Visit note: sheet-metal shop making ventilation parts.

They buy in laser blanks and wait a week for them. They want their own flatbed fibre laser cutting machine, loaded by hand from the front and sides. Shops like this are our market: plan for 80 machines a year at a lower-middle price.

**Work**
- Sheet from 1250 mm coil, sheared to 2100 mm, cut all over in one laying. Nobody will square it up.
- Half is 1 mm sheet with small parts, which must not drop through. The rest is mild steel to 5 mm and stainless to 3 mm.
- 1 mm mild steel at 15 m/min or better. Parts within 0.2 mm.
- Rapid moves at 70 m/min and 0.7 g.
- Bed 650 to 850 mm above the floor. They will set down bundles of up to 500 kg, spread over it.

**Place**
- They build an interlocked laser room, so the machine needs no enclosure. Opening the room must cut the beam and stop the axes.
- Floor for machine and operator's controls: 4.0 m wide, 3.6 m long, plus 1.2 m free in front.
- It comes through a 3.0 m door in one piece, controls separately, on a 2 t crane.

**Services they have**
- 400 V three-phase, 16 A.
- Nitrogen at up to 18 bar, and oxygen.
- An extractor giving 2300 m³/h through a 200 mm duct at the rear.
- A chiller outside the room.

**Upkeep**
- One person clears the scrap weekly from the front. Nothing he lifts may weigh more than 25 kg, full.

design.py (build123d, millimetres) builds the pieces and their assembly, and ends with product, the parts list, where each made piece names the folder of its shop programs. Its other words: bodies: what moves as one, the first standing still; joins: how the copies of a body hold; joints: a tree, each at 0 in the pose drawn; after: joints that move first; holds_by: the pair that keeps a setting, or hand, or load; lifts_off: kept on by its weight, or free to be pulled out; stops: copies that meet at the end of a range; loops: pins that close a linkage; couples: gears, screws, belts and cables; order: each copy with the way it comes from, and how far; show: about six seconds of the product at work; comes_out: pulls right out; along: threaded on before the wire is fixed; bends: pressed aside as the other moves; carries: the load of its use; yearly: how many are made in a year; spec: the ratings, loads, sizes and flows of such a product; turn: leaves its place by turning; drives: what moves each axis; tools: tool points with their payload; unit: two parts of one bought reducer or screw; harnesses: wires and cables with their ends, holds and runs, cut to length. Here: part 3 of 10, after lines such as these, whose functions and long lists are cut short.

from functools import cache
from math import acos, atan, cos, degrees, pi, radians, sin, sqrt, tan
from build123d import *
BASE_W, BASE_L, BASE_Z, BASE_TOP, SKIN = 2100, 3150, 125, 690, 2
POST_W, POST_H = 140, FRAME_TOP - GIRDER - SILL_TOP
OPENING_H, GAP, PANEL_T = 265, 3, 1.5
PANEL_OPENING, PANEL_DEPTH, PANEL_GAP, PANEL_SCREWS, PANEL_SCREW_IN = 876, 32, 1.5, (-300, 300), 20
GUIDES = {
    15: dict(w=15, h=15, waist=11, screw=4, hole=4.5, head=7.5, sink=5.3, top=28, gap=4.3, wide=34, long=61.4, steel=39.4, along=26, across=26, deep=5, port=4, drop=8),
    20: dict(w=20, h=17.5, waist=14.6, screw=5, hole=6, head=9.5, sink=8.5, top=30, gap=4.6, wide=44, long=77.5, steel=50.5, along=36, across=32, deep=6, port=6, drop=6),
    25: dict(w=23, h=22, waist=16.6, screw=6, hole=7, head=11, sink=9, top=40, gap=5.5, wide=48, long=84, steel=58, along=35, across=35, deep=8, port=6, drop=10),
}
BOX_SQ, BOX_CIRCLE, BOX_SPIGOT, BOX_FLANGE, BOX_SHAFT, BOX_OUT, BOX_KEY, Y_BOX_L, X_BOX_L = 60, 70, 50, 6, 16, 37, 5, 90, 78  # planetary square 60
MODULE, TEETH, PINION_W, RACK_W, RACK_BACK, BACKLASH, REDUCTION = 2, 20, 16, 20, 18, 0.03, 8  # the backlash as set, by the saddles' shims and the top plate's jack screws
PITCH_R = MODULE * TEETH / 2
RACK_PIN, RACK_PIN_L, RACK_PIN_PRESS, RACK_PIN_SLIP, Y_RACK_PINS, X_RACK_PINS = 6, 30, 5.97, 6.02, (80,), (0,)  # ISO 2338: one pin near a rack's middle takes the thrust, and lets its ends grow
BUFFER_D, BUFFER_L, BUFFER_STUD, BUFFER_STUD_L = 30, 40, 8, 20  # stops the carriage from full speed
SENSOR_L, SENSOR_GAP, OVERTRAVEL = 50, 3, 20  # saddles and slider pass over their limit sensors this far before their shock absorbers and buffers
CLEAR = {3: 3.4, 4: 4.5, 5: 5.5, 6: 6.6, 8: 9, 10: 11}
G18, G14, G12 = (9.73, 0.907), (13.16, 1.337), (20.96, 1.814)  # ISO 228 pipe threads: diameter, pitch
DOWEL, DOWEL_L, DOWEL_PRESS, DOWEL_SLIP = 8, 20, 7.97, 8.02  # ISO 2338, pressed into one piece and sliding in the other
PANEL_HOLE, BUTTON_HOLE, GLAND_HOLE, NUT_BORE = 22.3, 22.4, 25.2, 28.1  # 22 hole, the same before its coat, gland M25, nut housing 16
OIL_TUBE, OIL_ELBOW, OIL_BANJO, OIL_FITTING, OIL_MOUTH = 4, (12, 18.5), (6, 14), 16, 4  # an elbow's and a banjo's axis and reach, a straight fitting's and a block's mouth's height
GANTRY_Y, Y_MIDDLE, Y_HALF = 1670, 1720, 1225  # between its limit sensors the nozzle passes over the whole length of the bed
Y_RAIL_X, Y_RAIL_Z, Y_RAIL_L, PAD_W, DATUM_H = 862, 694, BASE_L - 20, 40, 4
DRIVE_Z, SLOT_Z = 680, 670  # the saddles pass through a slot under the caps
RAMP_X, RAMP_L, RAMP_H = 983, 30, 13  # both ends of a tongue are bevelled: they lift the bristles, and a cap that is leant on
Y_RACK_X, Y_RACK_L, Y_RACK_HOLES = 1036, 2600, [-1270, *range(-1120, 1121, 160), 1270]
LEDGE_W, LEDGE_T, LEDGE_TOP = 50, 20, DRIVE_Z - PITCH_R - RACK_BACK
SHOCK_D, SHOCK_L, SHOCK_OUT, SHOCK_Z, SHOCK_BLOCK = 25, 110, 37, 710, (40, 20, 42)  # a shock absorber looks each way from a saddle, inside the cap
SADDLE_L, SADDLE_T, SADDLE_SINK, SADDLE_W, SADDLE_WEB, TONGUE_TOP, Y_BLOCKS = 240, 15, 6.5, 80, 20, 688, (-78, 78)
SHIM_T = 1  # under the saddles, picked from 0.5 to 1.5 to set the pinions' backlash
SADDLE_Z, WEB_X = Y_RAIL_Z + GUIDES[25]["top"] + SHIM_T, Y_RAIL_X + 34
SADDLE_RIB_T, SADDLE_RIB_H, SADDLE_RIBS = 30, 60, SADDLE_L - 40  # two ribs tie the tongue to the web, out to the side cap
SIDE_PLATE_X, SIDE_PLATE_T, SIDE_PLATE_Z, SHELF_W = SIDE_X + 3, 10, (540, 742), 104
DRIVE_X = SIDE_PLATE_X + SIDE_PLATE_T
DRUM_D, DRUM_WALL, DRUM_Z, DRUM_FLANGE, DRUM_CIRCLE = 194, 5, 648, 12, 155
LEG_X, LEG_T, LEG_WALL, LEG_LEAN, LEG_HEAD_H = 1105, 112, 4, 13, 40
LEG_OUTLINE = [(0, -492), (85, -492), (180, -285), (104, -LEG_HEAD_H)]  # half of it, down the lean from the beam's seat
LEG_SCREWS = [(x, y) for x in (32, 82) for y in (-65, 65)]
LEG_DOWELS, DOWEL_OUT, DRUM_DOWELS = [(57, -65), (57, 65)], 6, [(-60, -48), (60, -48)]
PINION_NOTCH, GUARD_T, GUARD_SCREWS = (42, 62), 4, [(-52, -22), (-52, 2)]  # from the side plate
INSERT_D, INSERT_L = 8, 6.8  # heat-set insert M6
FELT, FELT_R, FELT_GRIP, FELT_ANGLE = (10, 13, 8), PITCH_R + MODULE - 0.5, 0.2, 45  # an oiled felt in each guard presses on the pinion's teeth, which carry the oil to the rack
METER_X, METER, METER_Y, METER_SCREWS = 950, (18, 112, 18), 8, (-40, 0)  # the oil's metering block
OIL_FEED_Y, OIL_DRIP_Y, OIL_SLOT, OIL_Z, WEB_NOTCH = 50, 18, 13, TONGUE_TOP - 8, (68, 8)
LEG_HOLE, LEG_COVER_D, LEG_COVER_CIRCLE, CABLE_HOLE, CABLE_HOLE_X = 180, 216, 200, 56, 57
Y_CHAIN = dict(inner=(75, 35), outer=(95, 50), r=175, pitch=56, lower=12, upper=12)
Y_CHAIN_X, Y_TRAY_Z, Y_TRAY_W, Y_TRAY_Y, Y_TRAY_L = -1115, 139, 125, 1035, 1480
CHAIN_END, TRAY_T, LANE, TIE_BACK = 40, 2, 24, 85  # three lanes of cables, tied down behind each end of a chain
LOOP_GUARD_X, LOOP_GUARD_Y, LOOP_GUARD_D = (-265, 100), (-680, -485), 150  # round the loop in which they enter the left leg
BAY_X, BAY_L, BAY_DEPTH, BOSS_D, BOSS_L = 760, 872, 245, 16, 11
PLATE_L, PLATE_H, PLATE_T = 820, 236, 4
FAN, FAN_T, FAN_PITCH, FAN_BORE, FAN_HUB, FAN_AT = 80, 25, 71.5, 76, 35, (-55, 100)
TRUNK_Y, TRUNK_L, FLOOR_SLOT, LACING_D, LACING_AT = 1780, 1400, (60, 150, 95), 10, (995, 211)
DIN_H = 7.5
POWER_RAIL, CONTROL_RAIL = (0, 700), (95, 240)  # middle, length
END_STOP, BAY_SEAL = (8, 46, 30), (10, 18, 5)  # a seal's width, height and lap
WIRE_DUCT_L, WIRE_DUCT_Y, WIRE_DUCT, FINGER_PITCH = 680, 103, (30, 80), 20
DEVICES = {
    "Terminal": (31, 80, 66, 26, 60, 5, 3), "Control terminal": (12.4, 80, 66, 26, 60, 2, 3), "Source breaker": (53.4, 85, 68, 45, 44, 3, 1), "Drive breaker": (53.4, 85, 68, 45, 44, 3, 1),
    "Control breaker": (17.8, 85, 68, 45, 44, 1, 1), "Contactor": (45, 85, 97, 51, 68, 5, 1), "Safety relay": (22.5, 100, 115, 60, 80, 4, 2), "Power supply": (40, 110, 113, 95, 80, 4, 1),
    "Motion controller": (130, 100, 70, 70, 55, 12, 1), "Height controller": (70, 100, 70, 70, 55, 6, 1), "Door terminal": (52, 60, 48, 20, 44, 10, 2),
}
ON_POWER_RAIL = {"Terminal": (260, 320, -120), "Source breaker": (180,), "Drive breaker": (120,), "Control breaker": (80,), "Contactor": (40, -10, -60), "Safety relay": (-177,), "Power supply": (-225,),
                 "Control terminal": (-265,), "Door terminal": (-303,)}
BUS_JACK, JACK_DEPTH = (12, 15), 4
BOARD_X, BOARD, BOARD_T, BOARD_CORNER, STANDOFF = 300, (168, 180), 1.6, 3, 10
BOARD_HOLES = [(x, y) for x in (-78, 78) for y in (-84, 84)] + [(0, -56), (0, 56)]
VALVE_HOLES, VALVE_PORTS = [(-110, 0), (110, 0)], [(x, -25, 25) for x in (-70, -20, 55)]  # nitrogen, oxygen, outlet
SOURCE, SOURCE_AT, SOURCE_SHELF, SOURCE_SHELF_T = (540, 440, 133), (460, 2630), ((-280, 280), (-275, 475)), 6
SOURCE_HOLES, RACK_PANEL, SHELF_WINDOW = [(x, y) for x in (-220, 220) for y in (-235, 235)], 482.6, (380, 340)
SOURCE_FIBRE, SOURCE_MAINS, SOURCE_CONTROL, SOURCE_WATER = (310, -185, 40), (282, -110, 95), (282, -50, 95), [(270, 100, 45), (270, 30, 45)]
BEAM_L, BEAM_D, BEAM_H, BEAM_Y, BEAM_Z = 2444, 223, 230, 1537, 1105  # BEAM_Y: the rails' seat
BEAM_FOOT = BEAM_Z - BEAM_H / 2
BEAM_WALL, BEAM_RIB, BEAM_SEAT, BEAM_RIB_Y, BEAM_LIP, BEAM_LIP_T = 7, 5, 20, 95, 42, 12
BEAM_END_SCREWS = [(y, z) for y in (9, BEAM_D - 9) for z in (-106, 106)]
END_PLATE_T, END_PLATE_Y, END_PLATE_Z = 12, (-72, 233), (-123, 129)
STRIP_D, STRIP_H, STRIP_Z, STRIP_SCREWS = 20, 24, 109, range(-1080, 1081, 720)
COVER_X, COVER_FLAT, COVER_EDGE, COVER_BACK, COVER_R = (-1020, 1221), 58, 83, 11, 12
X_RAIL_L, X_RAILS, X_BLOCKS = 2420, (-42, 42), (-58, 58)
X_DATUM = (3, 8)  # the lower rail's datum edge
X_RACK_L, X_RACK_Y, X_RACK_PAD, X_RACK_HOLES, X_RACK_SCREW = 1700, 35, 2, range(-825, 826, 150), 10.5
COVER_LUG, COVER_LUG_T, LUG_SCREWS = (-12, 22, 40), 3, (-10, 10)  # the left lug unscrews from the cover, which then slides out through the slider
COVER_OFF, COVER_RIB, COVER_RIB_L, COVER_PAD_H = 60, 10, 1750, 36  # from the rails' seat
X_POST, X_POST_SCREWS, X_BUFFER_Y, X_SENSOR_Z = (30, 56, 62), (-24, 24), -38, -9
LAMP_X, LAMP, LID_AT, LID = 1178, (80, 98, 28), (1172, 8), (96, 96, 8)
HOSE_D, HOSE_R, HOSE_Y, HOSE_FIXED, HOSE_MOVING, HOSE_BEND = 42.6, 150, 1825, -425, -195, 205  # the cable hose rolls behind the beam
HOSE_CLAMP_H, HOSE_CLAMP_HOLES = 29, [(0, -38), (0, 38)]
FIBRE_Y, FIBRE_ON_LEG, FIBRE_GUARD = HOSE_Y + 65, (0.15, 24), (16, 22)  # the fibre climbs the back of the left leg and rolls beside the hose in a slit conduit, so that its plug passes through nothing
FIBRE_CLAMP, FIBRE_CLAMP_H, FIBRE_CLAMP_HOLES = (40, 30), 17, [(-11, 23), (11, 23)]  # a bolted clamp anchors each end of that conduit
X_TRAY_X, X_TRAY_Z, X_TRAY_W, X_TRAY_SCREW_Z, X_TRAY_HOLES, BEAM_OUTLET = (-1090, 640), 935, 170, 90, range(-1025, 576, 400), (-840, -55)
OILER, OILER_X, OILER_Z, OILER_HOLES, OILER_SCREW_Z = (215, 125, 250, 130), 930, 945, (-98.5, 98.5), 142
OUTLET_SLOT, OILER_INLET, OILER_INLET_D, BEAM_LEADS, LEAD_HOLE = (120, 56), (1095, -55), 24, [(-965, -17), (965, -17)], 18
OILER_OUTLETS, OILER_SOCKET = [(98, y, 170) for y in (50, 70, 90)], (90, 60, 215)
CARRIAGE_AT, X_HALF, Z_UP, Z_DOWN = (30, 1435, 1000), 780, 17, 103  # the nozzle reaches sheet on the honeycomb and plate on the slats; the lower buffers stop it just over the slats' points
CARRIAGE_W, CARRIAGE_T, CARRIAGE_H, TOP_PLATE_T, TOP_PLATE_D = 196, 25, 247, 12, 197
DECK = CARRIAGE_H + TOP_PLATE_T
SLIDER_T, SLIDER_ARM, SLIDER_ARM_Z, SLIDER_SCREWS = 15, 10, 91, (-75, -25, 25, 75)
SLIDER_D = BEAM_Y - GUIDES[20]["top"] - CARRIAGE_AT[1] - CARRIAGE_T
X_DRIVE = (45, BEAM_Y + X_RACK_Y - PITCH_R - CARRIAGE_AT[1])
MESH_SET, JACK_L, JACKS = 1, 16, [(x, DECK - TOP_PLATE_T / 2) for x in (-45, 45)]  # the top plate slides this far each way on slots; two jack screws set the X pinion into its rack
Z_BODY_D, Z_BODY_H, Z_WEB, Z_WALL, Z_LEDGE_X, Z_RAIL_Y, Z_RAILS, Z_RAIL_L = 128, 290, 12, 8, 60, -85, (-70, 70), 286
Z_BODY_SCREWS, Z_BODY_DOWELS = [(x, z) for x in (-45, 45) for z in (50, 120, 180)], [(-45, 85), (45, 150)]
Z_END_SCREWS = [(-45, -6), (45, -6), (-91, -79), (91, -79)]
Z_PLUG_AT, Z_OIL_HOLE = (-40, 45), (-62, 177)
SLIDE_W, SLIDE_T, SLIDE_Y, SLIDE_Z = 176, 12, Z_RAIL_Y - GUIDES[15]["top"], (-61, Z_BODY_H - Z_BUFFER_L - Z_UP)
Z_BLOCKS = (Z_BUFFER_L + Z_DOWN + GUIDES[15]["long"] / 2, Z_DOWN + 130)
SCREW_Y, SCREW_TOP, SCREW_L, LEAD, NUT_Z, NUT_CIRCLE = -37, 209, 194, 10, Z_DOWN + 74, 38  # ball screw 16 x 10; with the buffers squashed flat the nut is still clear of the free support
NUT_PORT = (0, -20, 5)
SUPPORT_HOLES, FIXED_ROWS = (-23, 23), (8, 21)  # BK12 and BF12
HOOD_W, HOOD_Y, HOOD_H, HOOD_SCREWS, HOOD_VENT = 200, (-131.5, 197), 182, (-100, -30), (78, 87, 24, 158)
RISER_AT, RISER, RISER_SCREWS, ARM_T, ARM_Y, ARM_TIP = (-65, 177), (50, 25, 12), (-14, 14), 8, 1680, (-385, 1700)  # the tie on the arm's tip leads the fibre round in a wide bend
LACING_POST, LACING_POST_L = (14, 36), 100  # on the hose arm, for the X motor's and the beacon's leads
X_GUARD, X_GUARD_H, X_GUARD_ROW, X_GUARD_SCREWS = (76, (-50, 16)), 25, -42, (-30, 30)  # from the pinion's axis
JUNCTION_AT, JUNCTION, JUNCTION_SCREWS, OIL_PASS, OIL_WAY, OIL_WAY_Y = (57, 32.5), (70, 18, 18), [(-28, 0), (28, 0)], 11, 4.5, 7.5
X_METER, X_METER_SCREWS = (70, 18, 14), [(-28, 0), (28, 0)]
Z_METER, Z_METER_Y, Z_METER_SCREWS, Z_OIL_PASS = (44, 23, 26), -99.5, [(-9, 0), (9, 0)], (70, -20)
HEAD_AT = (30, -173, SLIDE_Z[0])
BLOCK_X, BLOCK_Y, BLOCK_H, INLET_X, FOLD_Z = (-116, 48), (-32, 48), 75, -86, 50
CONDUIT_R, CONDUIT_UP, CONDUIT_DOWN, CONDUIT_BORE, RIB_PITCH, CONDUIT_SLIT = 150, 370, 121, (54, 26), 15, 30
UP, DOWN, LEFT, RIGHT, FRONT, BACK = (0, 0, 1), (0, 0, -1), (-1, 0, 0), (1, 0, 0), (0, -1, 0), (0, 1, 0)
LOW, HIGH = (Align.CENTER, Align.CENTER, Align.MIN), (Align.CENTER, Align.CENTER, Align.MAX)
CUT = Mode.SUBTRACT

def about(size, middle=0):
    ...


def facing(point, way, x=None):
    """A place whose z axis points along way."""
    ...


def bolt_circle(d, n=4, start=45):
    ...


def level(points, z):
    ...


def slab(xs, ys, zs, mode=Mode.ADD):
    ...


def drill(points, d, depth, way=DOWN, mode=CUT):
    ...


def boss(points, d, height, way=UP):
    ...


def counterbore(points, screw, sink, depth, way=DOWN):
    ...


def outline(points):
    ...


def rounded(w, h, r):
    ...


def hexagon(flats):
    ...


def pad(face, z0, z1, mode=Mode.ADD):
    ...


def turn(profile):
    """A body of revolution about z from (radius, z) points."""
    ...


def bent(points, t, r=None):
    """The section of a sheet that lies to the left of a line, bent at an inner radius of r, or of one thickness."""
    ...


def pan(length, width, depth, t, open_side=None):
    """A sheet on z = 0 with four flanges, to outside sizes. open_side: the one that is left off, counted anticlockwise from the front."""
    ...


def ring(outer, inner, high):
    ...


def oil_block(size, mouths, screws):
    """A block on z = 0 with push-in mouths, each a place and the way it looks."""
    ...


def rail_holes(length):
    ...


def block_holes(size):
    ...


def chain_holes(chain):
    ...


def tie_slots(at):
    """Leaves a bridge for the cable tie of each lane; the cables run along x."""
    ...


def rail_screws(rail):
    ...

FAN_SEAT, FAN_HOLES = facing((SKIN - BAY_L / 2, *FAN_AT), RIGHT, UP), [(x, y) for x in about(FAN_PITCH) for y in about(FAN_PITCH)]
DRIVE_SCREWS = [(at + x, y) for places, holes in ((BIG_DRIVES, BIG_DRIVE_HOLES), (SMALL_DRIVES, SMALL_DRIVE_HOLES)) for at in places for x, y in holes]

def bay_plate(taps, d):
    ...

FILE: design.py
def make_drive_plate():
    with BuildPart() as part:
        add(bay_plate(rail_screws(CONTROL_RAIL) + DRIVE_SCREWS, 4))
        drill([(BOARD_X + x, y, 0) for x, y in BOARD_HOLES], 3, PLATE_T)
    return part.part


def make_gas_plate():
    return bay_plate(VALVE_HOLES, 4)


def din_rail(length):
    half = [(13.5, 0), (13.5, DIN_H - 1), (17.5, DIN_H - 1), (17.5, DIN_H), (12.5, DIN_H), (12.5, 1)]
    with BuildPart() as part:
        extrude(Plane.YZ * outline(half + [(-y, z) for y, z in half[::-1]]), length / 2, both=True)
        drill(level(rail_screws((0, length)), 1), CLEAR[4], 1)
    return part.part


def clamp_row(name, side, tier):
    """The mouths of a unit's clamps, from left to right. side: 1 above, -1 below."""
    wide, high, _, nose, shoulder, poles, tiers = DEVICES[name]
    return [((k + 0.5) * wide / poles - wide / 2, side * (high - tier * (high - nose) / tiers) / 2, (tier + 0.55) * shoulder / tiers) for k in range(poles)]


def rail_foot(wide):
    slab(about(wide), about(34), (-5.5, 0), CUT)
    slab(about(wide), about(35.1), (-1.05, 0), CUT)  # EN 60715 rail 35


def din_device(name, jacks=()):
    """Its back lies on the rail's face at z = 0."""
    wide, _, deep, nose, shoulder, poles, tiers = DEVICES[name]
    with BuildPart() as part:
        slab(about(wide), about(nose), (0, deep))
        for tier in range(tiers):
            slab(about(wide), about(2 * clamp_row(name, 1, tier)[0][1]), (-5.5, (tier + 1) * shoulder / tiers))
        rail_foot(wide)
        for tier in range(tiers):
            mouths = clamp_row(name, 1, tier) + clamp_row(name, -1, tier)
            with Locations(*mouths):
                Box(min(0.75 * wide / poles, 8), 16, 8, mode=CUT)
            drill([(x, y - 4 * y / abs(y), (tier + 1) * shoulder / tiers) for x, y, _ in mouths], min(0.65 * wide / poles, 6), 3)  # the clamps' screws
        for (x, y), (w, h) in jacks:
            slab(about(w, x), about(h, y), (deep - JACK_DEPTH, deep), CUT)
    return part.part


def breaker(name):
    wide, _, deep, *_ = DEVICES[name]
    with BuildPart() as part:
        add(din_device(name))
        for x, *_ in clamp_row(name, 1, 0):  # the poles' levers, tied by a bar
            slab(about(8, x), about(18, -6), (deep - 2, deep), CUT)
            slab(about(7, x), about(5, -2), (deep - 2, deep + 6))
        slab(about(wide - 4), about(6, -2), (deep + 4, deep + 9))
    return part.part


def make_end_stop():
    wide, high, deep = END_STOP
    with BuildPart() as part:
        slab(about(wide), about(high), (-5.5, deep))
        chamfer(part.edges().filter_by(Axis.X).group_by(Axis.Z)[-1], 10)
        rail_foot(wide)
    return part.part


def make_wire_duct():
    wide, high = WIRE_DUCT
    with BuildPart() as part:
        Box(WIRE_DUCT_L, wide, high, align=LOW)
        slab(about(WIRE_DUCT_L), about(wide + 1.2), (high - 3, high))  # beads for the cover
        slab(about(WIRE_DUCT_L), about(wide - 3), (1.5, high), CUT)
        with Locations((0, 0, 8)):
            with GridLocations(FINGER_PITCH, 1, WIRE_DUCT_L // FINGER_PITCH, 1):
                Box(8, wide, high, align=LOW, mode=CUT)
        for x in sum(ON_POWER_RAIL.values(), ()):  # a finger is snapped out at each unit
            slab(about(FINGER_PITCH, x), about(wide), (8, high), CUT)
        drill([(x, 0, 1.5) for x in about(WIRE_DUCT_L - 60)], CLEAR[4], 1.5)
    return part.part


def make_duct_cover():
    side, top = WIRE_DUCT[0] / 2 + 0.05, WIRE_DUCT[1]
    half = [(side + 2, top + 1.5), (side + 2, top - 6), (side + 1, top - 6), (side, top - 3.05), (side + 0.6, top - 3.05), (side + 0.6, top)]
    with BuildPart() as part:
        extrude(Plane.YZ * outline(half + [(-y, z) for y, z in half[::-1]]), WIRE_DUCT_L / 2, both=True)
    return part.part


def make_bay_seal():
    """Lies on the rim of a bay at z = 0; the side panel's folds press into it."""
    wide, high, lap = BAY_SEAL
    with BuildPart() as part:
        Box(PANEL_OPENING, POST_H, high, align=LOW)
        Box(BAY_L - 2 * SKIN, POST_H - 2 * SKIN, lap, align=HIGH)
        slab(about(PANEL_OPENING - 2 * wide), about(POST_H - 2 * wide), (-lap, high), CUT)
    return part.part


def make_interface_board():
    with BuildPart() as part:
        pad(rounded(*BOARD, BOARD_CORNER), 0, BOARD_T)
        drill(level(BOARD_HOLES, BOARD_T), 3.2, BOARD_T)
    return part.part


def make_standoff():
    with BuildPart() as part:
        pad(hexagon(5.5), 0, STANDOFF)
        boss([(0, 0, 0)], 3, 6, DOWN)
        drill([(0, 0, STANDOFF)], 3, 7)
    return part.part


def make_fan_frame():
    """Blows toward -z; its leads leave at -y."""
    with BuildPart() as part:
        for z in (0, FAN_T - 4):
            pad(rounded(FAN, FAN, 3.5), z, z + 4)
        boss([(0, 0, 0)], FAN - 0.4, FAN_T)
        drill([(0, 0, FAN_T)], FAN_BORE, FAN_T)
        boss([(0, 0, 0)], FAN_HUB, 3)
        with PolarLocations(0, 2, angular_range=180):  # struts
            Box(FAN - 2, 4, 3, align=LOW)
        boss([(0, 0, 0)], 8, 18)
        drill(level(FAN_HOLES, FAN_T), 4.3, FAN_T)
    return part.part


def make_fan_rotor():
    with BuildPart() as part:
        with PolarLocations(FAN_BORE / 3, 7):
            with Locations((0, 0, 14)):
                Box(FAN_BORE / 2.5, 24, 1.2, rotation=(48, 0, 0))
        Cylinder(FAN_BORE / 2 - 1, FAN_T, align=LOW, mode=Mode.INTERSECT)
        boss([(0, 0, 3.4)], FAN_HUB, FAN_T - 4)
        drill([(0, 0, 0)], 8.1, 18.1, UP)
    return part.part


def servo_drive(wide, deep, holes):
    with BuildPart() as part:
        Box(wide, 168, 3, align=LOW)
        Box(wide, 143, deep, align=LOW)
        with Locations((0, 0, 5)):
            with GridLocations(wide / 6, 1, 5, 1):
                Box(wide / 10, 168, 45, align=LOW, mode=CUT)  # air ways between the fins
        for y in (29, 7, -17, -46):  # sockets for bus, signals and encoder
            slab(about(BUS_JACK[0], 0.22 * wide), about(BUS_JACK[1], y), (deep - JACK_DEPTH, deep), CUT)
        slab(about(0.3 * wide, -0.22 * wide), about(88, -11), (deep - JACK_DEPTH, deep), CUT)  # power and motor terminals
        drill(level(holes, 3), 5, 3)
    return part.part


def make_gas_valves():
    with BuildPart() as part:
        Box(240, 50, 3, align=LOW)
        Box(200, 50, 50, align=LOW)
        for x in (-70, -20):  # nitrogen and oxygen coils
            slab(about(36, x), (25, 80), (7, 43))
        slab(about(50, 55), (25, 105), (3, 50))  # proportional regulator
        drill(VALVE_PORTS, G14[0], 13, BACK)  # G1/4
        drill(level(VALVE_HOLES, 3), CLEAR[4], 3)
    return part.part


def make_source_shelf():
    with BuildPart() as part:
        slab(*SOURCE_SHELF, (-SOURCE_SHELF_T, 0))
        pad(rounded(*SHELF_WINDOW, 40), -SOURCE_SHELF_T, 0, CUT)
        drill(level(SOURCE_HOLES, 0), 6, SOURCE_SHELF_T)
    return part.part


def make_laser_source():
    long, wide, high = SOURCE
    with BuildPart() as part:
        Box(long, wide, high, align=LOW)
        Box(long - 60, wide + 56, 3, align=LOW)
        drill(level(SOURCE_HOLES, 3), CLEAR[6], 3)
        slab((-long / 2, 4 - long / 2), about(RACK_PANEL), (0, high))  # rack 19 front with two handles
        for y in about(wide - 30):
            extrude(Plane.XZ.offset(-y) * Pos(-long / 2, high / 2) * (rounded(80, 100, 16) - rounded(60, 80, 6)), 5, both=True)
        boss([SOURCE_FIBRE, SOURCE_MAINS], 23, 45, LEFT)
        boss([SOURCE_CONTROL], 12, 15, LEFT)
        drill(SOURCE_WATER, G12[0], 16, LEFT)  # G1/2
    return part.part


# Saddles and legs

Y_BLOCK_SCREWS = [(c, y + a) for y in Y_BLOCKS for a, c in block_holes(25)]
DRUM_SCREWS = bolt_circle(DRUM_CIRCLE, 7, 90)[1:]
DRUM_DOWN = (DRUM_Z - BEAM_FOOT) / cos(radians(LEG_LEAN))  # where the drum's axis meets the inner cheek
DRUM_L = LEG_X - DRUM_DOWN * sin(radians(LEG_LEAN)) - DRIVE_X - DRUM_FLANGE
COVER_DOWN = DRUM_DOWN - LEG_T * tan(radians(LEG_LEAN))
Y_FELT = Pos(SIDE_PLATE_T - BOX_OUT + PINION_W / 2, 0, DRIVE_Z - TONGUE_TOP) * Rot(-FELT_ANGLE, 0, 0) * Pos(0, 0, FELT_R) * Rot(0, 0, 90)


def make_saddle_shim():
    with BuildPart() as part:
        pad(rounded(GUIDES[25]["steel"], GUIDES[25]["wide"], 2), 0, SHIM_T)
        drill(level(block_holes(25), SHIM_T), CLEAR[6], SHIM_T)
    return part.part


def make_saddle_top():
    edge = WEB_X + SADDLE_WEB - Y_RAIL_X
    with BuildPart() as part:
        slab((edge - SADDLE_W, edge), about(SADDLE_L), (0, SADDLE_T))
        counterbore(level(Y_BLOCK_SCREWS, SADDLE_T), 6, SADDLE_SINK, SADDLE_T)  # square block 25
    return part.part


def make_saddle_web():
    with BuildPart() as part:
        slab((0, SADDLE_WEB), about(SADDLE_L), (0, SADDLE_Z - TONGUE_TOP))
        extrude(Plane.YZ * Pos(0, WEB_NOTCH[1] + WEB_NOTCH[0] / 2) * rounded(WEB_NOTCH[0], WEB_NOTCH[0], 6), SADDLE_WEB, mode=CUT)  # for the oil tubes
    return part.part

def make_saddle_tongue():
    reach, meter = SIDE_PLATE_X - WEB_X, METER_X - WEB_X
    with BuildPart() as part:
        slab((0, reach), about(SADDLE_L), (-SADDLE_T, 0))
        pad(Pos(reach, 0) * rounded(2 * PINION_NOTCH[0], PINION_NOTCH[1], 4), -SADDLE_T, 0, CUT)
        for y in (OIL_FEED_Y, OIL_DRIP_Y):  # the oil tubes pass under the side cap in these
            pad(Pos(reach, y) * rounded(2 * (reach - meter) + OIL_SLOT, OIL_SLOT, OIL_SLOT), -SADDLE_T, 0, CUT)
        drill([(reach + x, y, 0) for x, y in GUARD_SCREWS] + [(meter, y, 0) for y in METER_SCREWS], 4, SADDLE_T)
        for s in (-1, 1):
            extrude(Plane.YZ.offset(RAMP_X - WEB_X) * outline([(s * (SADDLE_L / 2 - RAMP_L), 0), (s * SADDLE_L / 2, 0), (s * SADDLE_L / 2, -RAMP_H)]), reach, dir=RIGHT, mode=CUT)
    return part.part


def make_saddle_rib():
    with BuildPart() as part:
        slab((0, RAMP_X - WEB_X - SADDLE_WEB), about(SADDLE_RIB_T), (0, SADDLE_RIB_H))
    return part.part


def make_shock_block():
    with BuildPart() as part:
        Box(*SHOCK_BLOCK, align=LOW)
        drill([(0, -SHOCK_BLOCK[1] / 2, SHOCK_Z - TONGUE_TOP)], SHOCK_D, SHOCK_BLOCK[1], BACK)
    return part.part


def make_shock_absorber():
    """The body's front lies on z = 0."""
    r = SHOCK_D / 2
    with BuildPart() as part:
        turn([(0, -SHOCK_L), (r - 1.5, -SHOCK_L), (r - 1.5, 10 - SHOCK_L), (r, 10 - SHOCK_L), (r, -3), (r - 1.5, -3), (r - 1.5, 0), (4, 0), (4, SHOCK_OUT - 9), (9.5, SHOCK_OUT - 9),
              (9.5, SHOCK_OUT - 2.7), (6.8, SHOCK_OUT), (0, SHOCK_OUT)])
        for side in (-1, 1):  # spanner flats
            slab((side * 9.25, side * r), about(SHOCK_D), (-SHOCK_L, 7.5 - SHOCK_L), CUT)
    return part.part


def make_oil_felt():
    """Its face lies on z = 0; y runs along the teeth."""
    with BuildPart() as part:
        Box(*FELT, align=LOW)
    return part.part


def felt_pocket():
    Box(FELT[0] - FELT_GRIP, FELT[1] - FELT_GRIP, FELT[2], align=LOW, mode=CUT)


def make_pinion_guard():
    """Stands on the tongue at z = 0 and closes the mesh; x = 0 is the side plate."""
    back, wide, room = 0.5 - PINION_NOTCH[0], PINION_NOTCH[1] - 1, PITCH_R + MODULE + 2
    face, rack, axis = Y_RACK_X - RACK_W / 2 - SIDE_PLATE_X - 1.5, DRIVE_Z - PITCH_R + MODULE - TONGUE_TOP, DRIVE_Z - TONGUE_TOP
    with BuildPart() as part:
        slab((back, face + RACK_W), about(wide), (rack + 2, axis + PITCH_R + 8))
        slab((back, face), about(wide), (LEDGE_TOP - TONGUE_TOP + 3, 0))
        fillet(part.edges().filter_by(Axis.Z).group_by(Axis.X)[0], 4)
        slab((GUARD_SCREWS[0][0] - 7, back + 4), about(wide), (0, GUARD_T))
        extrude(Plane.YZ.offset(face) * Pos(0, axis - room) * rounded(2 * room, 4 * room, room), PINION_W + 2, mode=CUT)
        extrude(Plane.YZ.offset(face) * Pos(0, axis - room) * rounded(BOX_SHAFT + 3, BOX_SHAFT + 3 + 2 * room, room), RACK_W, mode=CUT)  # leaves a cheek that keeps the brush off the teeth
        with Locations(Y_FELT):
            felt_pocket()
        port, riser, feed = Vector(back, OIL_DRIP_Y, OIL_Z - TONGUE_TOP), face - 3.5, (Y_FELT * Pos(0, 0, FELT[2] / 2)).position
        drill([port], INSERT_D, riser - back, RIGHT)  # the oil rises in the wall and enters the felt's side
        drill([(riser, port.Y, port.Z - 2)], 3.5, feed.Z - port.Z + 4, UP)
        drill([(riser, port.Y, feed.Z)], 3, feed.X - riser, RIGHT)
        drill(level(GUARD_SCREWS, GUARD_T), CLEAR[4], GUARD_T)
    return part.part


METER_OUTLETS = [(-METER[0] / 2 - 8, y, METER[2] - 5) for y in about(Y_BLOCKS[1] - Y_BLOCKS[0] - GUIDES[25]["long"] - 2 * OIL_ELBOW[0])]
METER_ELBOWS = [(OIL_ELBOW[1], y, OIL_Z - TONGUE_TOP) for y in (OIL_FEED_Y, OIL_DRIP_Y)]


def make_metering_block():
    with BuildPart() as part:
        slab(about(METER[0]), about(METER[1], METER_Y), (0, METER[2]))
        boss(METER_OUTLETS, 9, 8, RIGHT)
        boss([(0, y, 0) for _, y, _ in METER_ELBOWS], 10, SADDLE_T - 2, DOWN)
        boss(METER_ELBOWS, 9, OIL_ELBOW[1], LEFT)
        drill(METER_OUTLETS, 2.5, 8, RIGHT)
        drill(METER_ELBOWS, 2.5, 8, LEFT)
        drill([(0, y, 0) for y in METER_SCREWS], CLEAR[4], METER[2], UP)
    return part.part


def make_side_plate():
    """Lies flat, y up, the gearbox's axis at the origin."""
    with BuildPart() as part:
        slab(about(SADDLE_L), [z - DRIVE_Z for z in SIDE_PLATE_Z], (-SIDE_PLATE_T, 0))
        drill([(0, 0, 0)], BOX_SPIGOT + 0.04, SIDE_PLATE_T)  # planetary square 60 mount
        drill(level(bolt_circle(BOX_CIRCLE), 0), 5, SIDE_PLATE_T)
        drill([(x, y + DRUM_Z - DRIVE_Z, 0) for x, y in DRUM_SCREWS], 8, SIDE_PLATE_T)
        drill([(x, y + DRUM_Z - DRIVE_Z, 0) for x, y in DRUM_DOWELS], DOWEL_PRESS, SIDE_PLATE_T)
        drill([(OIL_FEED_Y, OIL_Z - DRIVE_Z, 0)], OIL_SLOT, SIDE_PLATE_T)
    return part.part


def make_saddle_shelf():
    with BuildPart() as part:
        slab((0, SHELF_W), about(SADDLE_L), (0, SIDE_PLATE_T))
        tie_slots(Pos(-Y_CHAIN_X - DRIVE_X, -TIE_BACK) * Rot(0, 0, 90))
        drill([(x - Y_CHAIN_X - DRIVE_X, y, 0) for y, x in chain_holes(Y_CHAIN)], 6, SIDE_PLATE_T, UP)
    return part.part


def make_drum_flange():
    with BuildPart() as part:
        Cylinder(DRUM_D / 2, DRUM_FLANGE, align=LOW)
        pad(Pos(0, DRIVE_Z - DRUM_Z) * (rounded(84, 84, 6) + Pos(0, 12) * rounded(28, 84, 3)), 0, DRUM_FLANGE, CUT)  # passes over the motor and its sockets
        drill(level(DRUM_SCREWS, DRUM_FLANGE), CLEAR[8], DRUM_FLANGE)
        drill(level(DRUM_DOWELS, DRUM_FLANGE), DOWEL_SLIP, DRUM_FLANGE)
        pad(Pos(OIL_FEED_Y - OIL_SLOT, OIL_Z - DRUM_Z) * rounded(3 * OIL_SLOT, OIL_SLOT, OIL_SLOT), 0, DRUM_FLANGE, CUT)
    return part.part


def make_drum():
    with BuildPart() as part:
        add(ring(DRUM_D, DRUM_D - 2 * DRUM_WALL, 2 * DRUM_L))
        split(bisect_by=Plane((0, 0, DRUM_L), z_dir=(0, sin(radians(LEG_LEAN)), cos(radians(LEG_LEAN)))), keep=Keep.BOTTOM)
    return part.part


def cheek(hole_at):
    with BuildPart() as part:
        with BuildSketch() as face:
            Polygon(*LEG_OUTLINE[1:], *[(-x, y) for x, y in LEG_OUTLINE[:0:-1]], align=None)
            fillet(face.vertices().sort_by(Axis.Y)[:4], 2 * LEG_WALL)
            with Locations((0, hole_at)):
                Circle(LEG_HOLE / 2, mode=CUT)
        extrude(amount=LEG_WALL)
    return part.part


def make_inner_cheek():
    return cheek(DRUM_DOWN)


def make_outer_cheek():
    with BuildPart() as part:
        add(cheek(COVER_DOWN))
        drill([(x, y + COVER_DOWN, LEG_WALL) for x, y in bolt_circle(LEG_COVER_CIRCLE)], 4, LEG_WALL)
    return part.part


def make_leg_rim():
    with BuildPart() as part:
        extrude(bent(LEG_OUTLINE, LEG_WALL), LEG_T / 2 - LEG_WALL, both=True)
        drill([(*LEG_OUTLINE[0], 0)], CABLE_HOLE, LEG_WALL, BACK)
    return part.part


def make_leg_head():
    c, s = cos(radians(LEG_LEAN)), sin(radians(LEG_LEAN))
    with BuildPart() as part:
        wedge = outline([(0, 0), (LEG_HEAD_H * s, -LEG_HEAD_H * c), (LEG_HEAD_H * s + LEG_T * c, LEG_T * s - LEG_HEAD_H * c), (LEG_T / c, 0)])
        extrude(Plane.XZ * wedge, LEG_OUTLINE[-1][0], both=True)
        drill(level(LEG_SCREWS, 0), 10, LEG_HEAD_H)
        drill(level(LEG_DOWELS, 0), DOWEL_PRESS, LEG_HEAD_H)
        drill([(CABLE_HOLE_X, 0, 0)], CABLE_HOLE, LEG_HEAD_H)
    return part.part


def make_cable_bush():
    """Its collar lies on the beam's floor at z = 0, and two barbs grip in the leg's head."""
    r = CABLE_HOLE / 2
    barbs = [corner for z in (-10, -18) for corner in ((r - 0.2, z), (r + 0.15, z), (r + 0.15, z - 1), (r - 0.2, z - 4))]
    with BuildPart() as part:
        turn([(r - 0.2, -36), (r - 1, -36), (r - 2, -35), (r - 2, 0.5), (r - 1, 1.5), (r + 3, 1.5), (r + 3, 0), (r - 0.2, 0), *barbs])
    return part.part


def make_leg_cover():
    with BuildPart() as part:
        Cylinder(LEG_COVER_D / 2, SKIN, align=LOW)
        drill(level(bolt_circle(LEG_COVER_CIRCLE), SKIN), CLEAR[4], SKIN)
        with BuildSketch():
            with GridLocations(1, 14, 1, 7):
                SlotOverall(110, 5)
        extrude(amount=SKIN, mode=CUT)
    return part.part


def make_loop_guard():
    """The left leg's cover, drawn down to a pocket round the lines."""
    (left, right), (low, high) = LOOP_GUARD_X, [y - COVER_DOWN for y in LOOP_GUARD_Y]
    with BuildPart() as pocket:
        pan(right - left, high - low, LOOP_GUARD_D, SKIN, open_side=0)
    with BuildPart() as part:
        add(Pos((left + right) / 2, (low + high) / 2, SKIN) * Rot(180, 0, 0) * pocket.part)
        slab(about(0.8 * LEG_COVER_D), (high - 2 * SKIN, 0), (0, SKIN))
        drill([(0, 0, SKIN)], LEG_COVER_D - 4, SKIN)
        add(make_leg_cover())
    return part.part


# Beam

X_RACK_X = CARRIAGE_AT[0] + X_DRIVE[0]
X_POST_X = X_HALF + CARRIAGE_W / 2 + BUFFER_L + X_POST[0] / 2
X_POST_HOLES = [(x, z) for x in (X_POST_X, -X_POST_X) for z in X_POST_SCREWS]
X_LIMITS = [(x, X_SENSOR_Z) for x in about(2 * (X_HALF - OVERTRAVEL) + CARRIAGE_W)]
COVER_SCREWS = [(COVER_X[0] - 14, 0), (LAMP_X, 0)]
LUG_HOLES = [(COVER_LUG[1], y, COVER_OFF - COVER_RIB / 2) for y in LUG_SCREWS]
BEAM_SCREWS = [(side * (LEG_X + x), GANTRY_Y - BEAM_Y + y) for side in (1, -1) for x, y in LEG_SCREWS]
BEAM_DOWELS = [(side * (LEG_X + x), GANTRY_Y - BEAM_Y + y) for side in (1, -1) for x, y in LEG_DOWELS]


def beam_section():
    top = BEAM_H / 2
    with BuildSketch() as section:
        with Locations((BEAM_D / 2, 0)):
            Rectangle(BEAM_D, BEAM_H)
            Rectangle(BEAM_D - 2 * BEAM_WALL, BEAM_H - 2 * BEAM_WALL, mode=CUT)
            Rectangle(BEAM_D, BEAM_RIB)
        with Locations((BEAM_RIB_Y, 0)):
            Rectangle(BEAM_RIB, BEAM_H)
        Rectangle(BEAM_SEAT, 120, align=(Align.MIN, Align.CENTER))
        with Locations((0, X_RAILS[0] - GUIDES[20]["w"] / 2)):
            Rectangle(*X_DATUM, align=Align.MAX)
        with Locations(*BEAM_END_SCREWS):
            Rectangle(18, 18)
        with Locations((X_RACK_Y + X_RACK_SCREW, top + X_RACK_PAD)):
            Rectangle(15, 16, align=(Align.CENTER, Align.MAX))
        with Locations(*[(-BEAM_LIP / 2, z) for z in about(BEAM_H - BEAM_LIP_T)]):
            Rectangle(BEAM_LIP, BEAM_LIP_T)
        fillet([v for cell in section.face().inner_wires() for v in cell.vertices()], 3)
    return section.sketch


def make_beam():
    top = BEAM_H / 2
    with BuildPart() as part:
        extrude(Plane.YZ * beam_section(), BEAM_L / 2, both=True)
        drill([(x, 0, z) for x in rail_holes(X_RAIL_L) for z in X_RAILS] + [(x, 0, z) for x, z in X_POST_HOLES + COVER_SCREWS], 5, 14, BACK)  # rail bed 20
        drill([(x, -BEAM_LIP, z) for x in STRIP_SCREWS for z in about(2 * STRIP_Z)], 4, 12, BACK)
        for holes, d, depth in ((X_RACK_HOLES, 5, 21), (X_RACK_PINS, RACK_PIN_PRESS, 16)):
            drill([(X_RACK_X + x, X_RACK_Y + X_RACK_SCREW, top + X_RACK_PAD) for x in holes], d, depth)
        drill(level(BEAM_SCREWS, top), 20, BEAM_H - 20)  # the key's way to the leg screws
        drill(level(BEAM_SCREWS, top), 17, BEAM_H - BEAM_WALL)
        drill(level(BEAM_SCREWS, top), CLEAR[10], BEAM_H)
        for side, way in ((1, LEFT), (-1, RIGHT)):
            drill([(side * BEAM_L / 2, y, z) for y, z in BEAM_END_SCREWS], 6, 18, way)
            drill([(side * (LEG_X + CABLE_HOLE_X), GANTRY_Y - BEAM_Y, -top)], CABLE_HOLE + 1, BEAM_WALL, UP)
        drill(level(BEAM_DOWELS, -top), DOWEL_SLIP, BEAM_WALL, UP)
        extrude(Plane.XZ.offset(-BEAM_D) * Pos(BEAM_OUTLET) * rounded(*OUTLET_SLOT, 20), BEAM_WALL, mode=CUT)
        drill([(OILER_INLET[0], BEAM_D, OILER_INLET[1])], OILER_INLET_D, BEAM_WALL, FRONT)
        drill([(x, 0, z) for x, z in X_LIMITS], 12, BEAM_SEAT + 6, BACK)
        drill([(x, 0, z) for x, z in BEAM_LEADS], LEAD_HOLE, BEAM_RIB_Y + BEAM_RIB, BACK)
        drill([(x, BEAM_D, X_TRAY_Z + X_TRAY_SCREW_Z - BEAM_Z) for x in X_TRAY_HOLES], 6, BEAM_WALL, FRONT)
        drill([(OILER_X + x, BEAM_D, OILER_Z + OILER_SCREW_Z - BEAM_Z) for x in OILER_HOLES], 6, BEAM_WALL, FRONT)
        drill([(LID_AT[0], -BEAM_LIP / 2, top)], 20, BEAM_LIP_T)  # to grease the rails' idle ends
        drill([(LID_AT[0], X_RACK_Y + 8, top + X_RACK_PAD)], 6, 16)
        slab(about(LID[0] + 4, LID_AT[0]), (0, BEAM_RIB_Y), (top, top + X_RACK_PAD), CUT)
    return part.part


def make_hole_plug():
    barb = -BEAM_WALL - 0.1
    with BuildPart() as part:
        turn([(0, 1.2), (12, 1.2), (12, 0), (9.95, 0), (9.95, barb), (10.6, barb), (9.6, barb - 2.5), (8.8, barb - 2.5), (8.8, 0), (0, 0)])
        for side in (-1, 1):  # leaves two springy legs
            slab(about(24), (3 * side, 12 * side), (barb - 2.5, -1.5), CUT)
    return part.part


def make_end_plate():
    with BuildPart() as part:
        slab(about(END_PLATE_T), END_PLATE_Y, END_PLATE_Z)
        fillet(part.edges().filter_by(Axis.X), 4)
        drill([(-END_PLATE_T / 2, y, z) for y, z in BEAM_END_SCREWS], CLEAR[6], END_PLATE_T, RIGHT)
    return part.part


def make_edge_strip():
    with BuildPart() as part:
        slab(about(BEAM_L), (-STRIP_D, 0), about(STRIP_H))
        fillet(part.edges().filter_by(Axis.X).group_by(Axis.Y)[0], 7)
        counterbore([(x, -STRIP_D, 0) for x in STRIP_SCREWS], 4, 8, STRIP_D, BACK)
    return part.part


def make_beam_cover():
    with BuildPart() as part:
        section = bent([(COVER_BACK, COVER_EDGE), (0, COVER_FLAT), (0, -COVER_FLAT), (COVER_BACK, -COVER_EDGE)], PANEL_T, COVER_R)
        extrude(Plane.YZ.offset(COVER_X[0]) * section, COVER_X[1] - COVER_X[0], dir=RIGHT)
        drill([(LAMP_X, 0, 0)], PANEL_HOLE, PANEL_T, BACK)  # 22 hole
    return part.part


def make_cover_rib():
    with BuildPart() as part:
        Box(COVER_RIB_L, COVER_RIB, COVER_RIB)
    return part.part


def make_cover_pad():
    """Keeps the cover on its post when the gantry brakes."""
    with BuildPart() as part:
        slab(about(X_POST[0]), (-COVER_OFF, -X_POST[1]), about(COVER_PAD_H))
    return part.part


def make_cover_lug():
    toe, heel, high = COVER_LUG
    with BuildPart() as part:
        extrude(Plane.XZ * bent([(toe, 0), (heel, 0), (heel, COVER_OFF)], COVER_LUG_T), high / 2, both=True)
        drill([(0, 0, 0)], CLEAR[5], COVER_LUG_T, UP)
        drill(LUG_HOLES, CLEAR[4], COVER_LUG_T, LEFT)
    return part.part


def make_cover_block():
    _, heel, high = COVER_LUG
    with BuildPart() as part:
        slab((heel, heel + COVER_RIB), about(high), (COVER_OFF - COVER_RIB, COVER_OFF))
        drill(LUG_HOLES, 4, COVER_RIB, RIGHT)
    return part.part


def make_beam_post():
    long, deep, high = X_POST
    with BuildPart() as part:
        slab(about(long), (-deep, 0), about(high))
        counterbore([(0, -deep, z) for z in X_POST_SCREWS], 5, 6, deep, BACK)
        drill([(-long / 2, X_BUFFER_Y, 0)], BUFFER_STUD, long, RIGHT)
    return part.part


def make_grease_lid():
    with BuildPart() as part:
        pad(rounded(*LID[:2], 6), 0, LID[2])
        drill([(0, X_RACK_Y + 8 - LID_AT[1], LID[2])], CLEAR[6], LID[2])
    return part.part


def make_lid_screw():
    with BuildPart() as part:
        turn([(0, -16), (3, -16), (3, 0), (6, 0), (6, 10), (12, 10), (12, 14.5), (11.5, 15), (0, 15)])  # DIN 464
    return part.part


def lamp(wide, high, deep, stem):
    with BuildPart() as part:
        pad(rounded(wide, high, 10), 0, deep)
        fillet(part.edges().group_by(Axis.Z)[-1], 6)
        boss([(0, 0, 0)], 22, stem, DOWN)
    return part.part


def make_fibre_clamp():
    long, wide = FIBRE_CLAMP
    with BuildPart() as part:
        slab(about(long), about(wide), (0, 2 * FIBRE_CLAMP_H))
        fillet(part.edges().filter_by(Axis.X).group_by(Axis.Z)[-1], 12)
        slab(about(long), (0, FIBRE_CLAMP_HOLES[0][1] + 8), (0, 7))
        drill([(-long / 2, 0, FIBRE_CLAMP_H)], FIBRE_GUARD[1], long, RIGHT)
        drill(level(FIBRE_CLAMP_HOLES, 7), CLEAR[6], 7)
    return part.part


def make_x_tray():
    with BuildPart() as part:
        section = bent([(0, X_TRAY_SCREW_Z + 15), (0, -TRAY_T), (X_TRAY_W, -TRAY_T), (X_TRAY_W, 30)], TRAY_T)
        extrude(Plane.YZ.offset(X_TRAY_X[0]) * section, X_TRAY_X[1] - X_TRAY_X[0], dir=RIGHT)
        drill([(x, 0, X_TRAY_SCREW_Z) for x in X_TRAY_HOLES], CLEAR[6], TRAY_T, BACK)
        extrude(Plane.XZ * Pos(BEAM_OUTLET[0], BEAM_Z + BEAM_OUTLET[1] - X_TRAY_Z) * rounded(OUTLET_SLOT[0] + 10, OUTLET_SLOT[1] + 10, 20), -TRAY_T, mode=CUT)
        drill([(HOSE_FIXED + x, HOSE_Y - BEAM_Y - BEAM_D + y, 0) for x, y in HOSE_CLAMP_HOLES], CLEAR[6], TRAY_T)
        drill([(HOSE_FIXED + x, FIBRE_Y - BEAM_Y - BEAM_D + y, 0) for x, y in FIBRE_CLAMP_HOLES], CLEAR[6], TRAY_T)
    return part.part


def make_hose_clamp():
    with BuildPart() as part:
        slab(about(24), about(60), (0, 2 * HOSE_CLAMP_H))
        fillet(part.edges().filter_by(Axis.X).group_by(Axis.Z)[-1], 28)
        pad(rounded(24, 94, 4), 0, 7)
        drill([(-12, 0, HOSE_CLAMP_H)], HOSE_D, 24, RIGHT)
        drill(level(HOSE_CLAMP_HOLES, 7), CLEAR[6], 7)
    return part.part


def make_oiler():
    """Its back lies on y = 0."""
    wide, deep, high, tank = OILER
    with BuildPart() as part:
        pad(Pos(0, deep / 2 + 1) * rounded(wide - 44, deep - 10, 12), 0, tank)
        slab(about(wide - 36), (0, deep), (tank, tank + 10))  # lid
        slab(about(wide), (0, 6), (tank, tank + 24))  # lugs
        slab(about(0.55 * wide, 0.1 * wide), (8, deep - 8), (tank + 10, high))  # motor and timer
        boss([(-0.29 * wide, deep / 2, tank + 10)], 0.16 * wide, 22)  # filler
        boss([*OILER_OUTLETS, OILER_SOCKET], 12, 20, LEFT)
        drill(OILER_OUTLETS, 2.5, 12, LEFT)
        drill([(x, 0, OILER_SCREW_Z) for x in OILER_HOLES], 7, 6, BACK)
    return part.part


# Carriage and Z axis

X_BLOCK_SCREWS = [(x + a, z + c) for x in X_BLOCKS for z in X_RAILS for a, c in block_holes(20)]
ARM_SCREWS = [(x, z) for x in SLIDER_SCREWS for z in about(2 * SLIDER_ARM_Z)]
Z_BLOCK_SCREWS = [(x + c, z + a) for x in Z_RAILS for z in Z_BLOCKS for a, c in block_holes(15)]
Z_RAIL_SCREWS = [(x, Z_BODY_H / 2 + z) for x in Z_RAILS for z in rail_holes(Z_RAIL_L)]
FREE_Z = SCREW_TOP - SCREW_L - 4
SUPPORT_SCREWS = [(x, z) for x in SUPPORT_HOLES for z in (FREE_Z, *[SCREW_TOP + row for row in FIXED_ROWS])]
LOW_BUFFERS, HIGH_BUFFERS = [(x, SLIDE_Y + 7) for x in Z_RAILS], [(x, SLIDE_Y - SLIDE_T / 2) for x in Z_RAILS]
CONDUIT_AT = (HEAD_AT[0] + INLET_X, HEAD_AT[1] + 2 * CONDUIT_R)
HOOD_AT = (HOOD_W / 2 - PANEL_T - CARRIAGE_W / 2, sum(HOOD_Y) / 2, DECK + HOOD_H)
X_DRIP, PORT_X = (X_DRIVE[0], X_DRIVE[1] + X_GUARD_ROW), X_BLOCKS[1] - GUIDES[20]["long"] / 2 - OIL_BANJO[0]
X_FELT = facing((0, -FELT_R, TOP_PLATE_T - BOX_OUT + PINION_W / 2 + 1), FRONT, RIGHT)
# The oil blocks' mouths, the inlet first
JUNCTION_MOUTHS = [((-20, JUNCTION[1] / 2 + OIL_MOUTH, JUNCTION[2] / 2), BACK), *[((x, 0, JUNCTION[2] + OIL_MOUTH), UP) for x in (-15, 0, 15)]]
X_METER_MOUTHS = [((x, way[1] * (X_METER[1] / 2 + OIL_MOUTH), OIL_BANJO[0]), way) for x, way in ((0, BACK), (PORT_X, FRONT), (-PORT_X, FRONT), (PORT_X, BACK), (-PORT_X, BACK))]
Z_METER_MOUTHS = [((Z_METER[0] / 2 + 14, 6, 0), DOWN), *[((way[0] * (Z_METER[0] / 2 + OIL_MOUTH), -5.5, z), way) for way in (LEFT, RIGHT) for z in (5, 19.3)], ((0, Z_METER[1] / 2, NUT_PORT[2]), BACK)]


def make_slider():
    """Reaches round the beam's cover, from the blocks to the carriage plate."""
    with BuildPart() as part:
        slab(about(CARRIAGE_W), (-SLIDER_D, 0), about(2 * SLIDER_ARM_Z + SLIDER_ARM))
        slab(about(CARRIAGE_W), (-SLIDER_D, -SLIDER_T), about(2 * SLIDER_ARM_Z - SLIDER_ARM), CUT)
        counterbore([(x, -SLIDER_T, z) for x, z in X_BLOCK_SCREWS], 5, 8, SLIDER_T, BACK)  # square block 20
        drill([(x, -SLIDER_D, z) for x, z in ARM_SCREWS], 5, 14, BACK)
        drill([(x, 0, 0) for x, _ in X_METER_SCREWS], 4, SLIDER_T, FRONT)
        for d, depth in ((6, 8), (OIL_WAY, SLIDER_D - OIL_WAY_Y)):  # the oil passes the cover in the upper arm
            drill([(0, 0, SLIDER_ARM_Z)], d, depth, FRONT)
        drill([(0, OIL_WAY_Y - SLIDER_D, SLIDER_ARM_Z + SLIDER_ARM / 2)], 6, 7)
    return part.part


def make_carriage_plate():
    with BuildPart() as part:
        slab(about(CARRIAGE_W), (0, CARRIAGE_T), (0, CARRIAGE_H))
        counterbore([(x, 0, BEAM_Z - CARRIAGE_AT[2] + z) for x, z in ARM_SCREWS], 5, 6, CARRIAGE_T, BACK)
        drill([(x, 0, z) for x, z in Z_BODY_SCREWS], 6, 16, BACK)
        drill([(x, 0, z) for x, z in Z_BODY_DOWELS], DOWEL_PRESS, CARRIAGE_T, BACK)
        drill([(x, CARRIAGE_T / 2, CARRIAGE_H) for x in SLIDER_SCREWS], 6, 16)
    return part.part


def make_top_plate():
    with BuildPart() as part:
        slab(about(HOOD_W, HOOD_AT[0]), (MESH_SET, TOP_PLATE_D), (-TOP_PLATE_T, 0))
        for x in SLIDER_SCREWS:
            pad(Pos(x, CARRIAGE_T / 2) * rounded(CLEAR[6], CLEAR[6] + 2 * MESH_SET, CLEAR[6]), -TOP_PLATE_T, 0, CUT)
        drill([(*X_DRIVE, 0)], BOX_SPIGOT + 0.04, TOP_PLATE_T)  # planetary square 60 mount
        drill([(X_DRIVE[0] + x, X_DRIVE[1] + y, 0) for x, y in bolt_circle(BOX_CIRCLE)], 5, TOP_PLATE_T)
        drill([(RISER_AT[0] + x, RISER_AT[1], 0) for x in RISER_SCREWS] + [(X_DRIP[0] + x, X_DRIP[1], 0) for x in X_GUARD_SCREWS], CLEAR[6], TOP_PLATE_T)
        drill([(*X_DRIP, 0), (0, JUNCTION_AT[1], 0)], OIL_PASS, TOP_PLATE_T)
        drill([(JUNCTION_AT[0] + x, JUNCTION_AT[1], 0) for x, _ in JUNCTION_SCREWS], 4, TOP_PLATE_T)
    return part.part


def make_x_guard():
    """Hangs under the top plate and closes the mesh."""
    (wide, ends), room, drip = X_GUARD, PITCH_R + MODULE + 2, -INSERT_L - 5
    with BuildPart() as part:
        slab(about(wide), ends, (-X_GUARD_H, 0))
        fillet(part.edges().filter_by(Axis.Z), 4)
        pad(Pos(0, room) * rounded(2 * room, 4 * room, room), -X_GUARD_H, 0, CUT)
        for d, depth in ((INSERT_D, INSERT_L + 0.5), (CLEAR[6], 2 - drip)):
            drill([(x, X_GUARD_ROW, 0) for x in (0, *X_GUARD_SCREWS)], d, depth)
        drill([(0, 0, drip)], 3, -X_GUARD_ROW, FRONT)  # the oil enters the felt's back
        with Locations(X_FELT):
            felt_pocket()
    return part.part


def make_oil_junction():
    with BuildPart() as part:
        oil_block(JUNCTION, JUNCTION_MOUTHS, JUNCTION_SCREWS)
    return part.part


def make_x_metering_block():
    with BuildPart() as part:
        oil_block(X_METER, X_METER_MOUTHS, X_METER_SCREWS)
    return part.part


def make_z_metering_block():
    x, y, _ = Z_METER_MOUTHS[0][0]
    with BuildPart() as part:
        slab((0, x + 5), about(10, y), (10, 20))  # the inlet's elbow
        oil_block(Z_METER, Z_METER_MOUTHS, Z_METER_SCREWS)
    return part.part


def make_riser():
    with BuildPart() as part:
        Box(*RISER, align=LOW)
        drill([(x, 0, 0) for x in RISER_SCREWS], CLEAR[6], RISER[2], UP)
    return part.part

def make_hose_arm():
    x, tip = [u - CARRIAGE_AT[0] - RISER_AT[0] for u in (HOSE_MOVING, ARM_TIP[0] - 25)]
    knee, spur, end, fibre, last = [y - CARRIAGE_AT[1] - RISER_AT[1] for y in (ARM_Y, ARM_TIP[1], HOSE_Y, FIBRE_Y, FIBRE_Y + 35)]
    w, d = RISER[0] / 2, RISER[1] / 2
    with BuildPart() as part:
        pad(outline([(-w, -d), (w, -d), (w, knee + 18), (x + w, knee + 18), (x + w, last), (x - w, last), (x - w, spur + 15), (tip, spur + 15), (tip, spur - 15), (x - w, spur - 15),
                     (x - w, knee - 18), (-w, knee - 18)]), -ARM_T, 0)
        fillet(part.edges().filter_by(Axis.Z), 6)
        drill([(s, 0, 0) for s in RISER_SCREWS] + [(x + u, end + v, 0) for u, v in HOSE_CLAMP_HOLES] + [(x + u, fibre + v, 0) for u, v in FIBRE_CLAMP_HOLES], 6, ARM_T)
        drill([(tip + s, spur, 0) for s in (13, 37)] + [(x, knee + 12, 0)], 8, ARM_T)  # for cable ties
    return part.part


def make_lacing_post():
    with BuildPart() as part:
        Cylinder(LACING_D / 2, LACING_POST_L, align=LOW)
    return part.part


def z_body_section():
    x = CARRIAGE_W / 2
    half = [(x, 0), (x, -Z_BODY_D), (x - Z_WALL, -Z_BODY_D), (x - Z_WALL, Z_RAIL_Y), (Z_LEDGE_X, Z_RAIL_Y), (Z_LEDGE_X, Z_RAIL_Y + Z_WEB), (x - Z_WALL, Z_RAIL_Y + Z_WEB), (x - Z_WALL, -Z_WEB)]
    with BuildSketch() as section:
        Polygon(*half[::-1], *[(-u, v) for u, v in half], align=None)
        fillet(section.vertices(), 1)
    return section.sketch


def make_z_body():
    x = CARRIAGE_W / 2
    with BuildPart() as part:
        pad(z_body_section(), 0, Z_BODY_H)
        drill([(u, 0, z) for u, z in Z_BODY_SCREWS], CLEAR[6], Z_WEB, FRONT)
        drill([(u, 0, z) for u, z in Z_BODY_DOWELS], DOWEL_SLIP, Z_WEB, FRONT)
        drill([(u, 0, z) for u, z in JACKS], 5, Z_WEB, FRONT)
        drill([(u, 0, z) for u, z in SUPPORT_SCREWS], 6, Z_WEB, FRONT)  # BK 12 base, BF 12 base
        drill([(u, Z_RAIL_Y, z) for u, z in Z_RAIL_SCREWS], 4, Z_WEB, BACK)  # rail bed 15
        drill(level(Z_END_SCREWS, Z_BODY_H), 5, 16)
        drill(level(Z_END_SCREWS, 0), 5, 16, UP)
        drill([(x, *Z_PLUG_AT)], 24, Z_WALL, LEFT)  # to look at the ball screw
        drill([(x, *Z_OIL_HOLE)], 6, Z_WALL, LEFT)
    return part.part


def make_screw_plug():
    with BuildPart() as part:
        turn([(0, -8), (12, -8), (12, 0), (17, 0), (17, 4), (15, 6), (0, 6)])
        pad(hexagon(12), -2, 6, CUT)
    return part.part
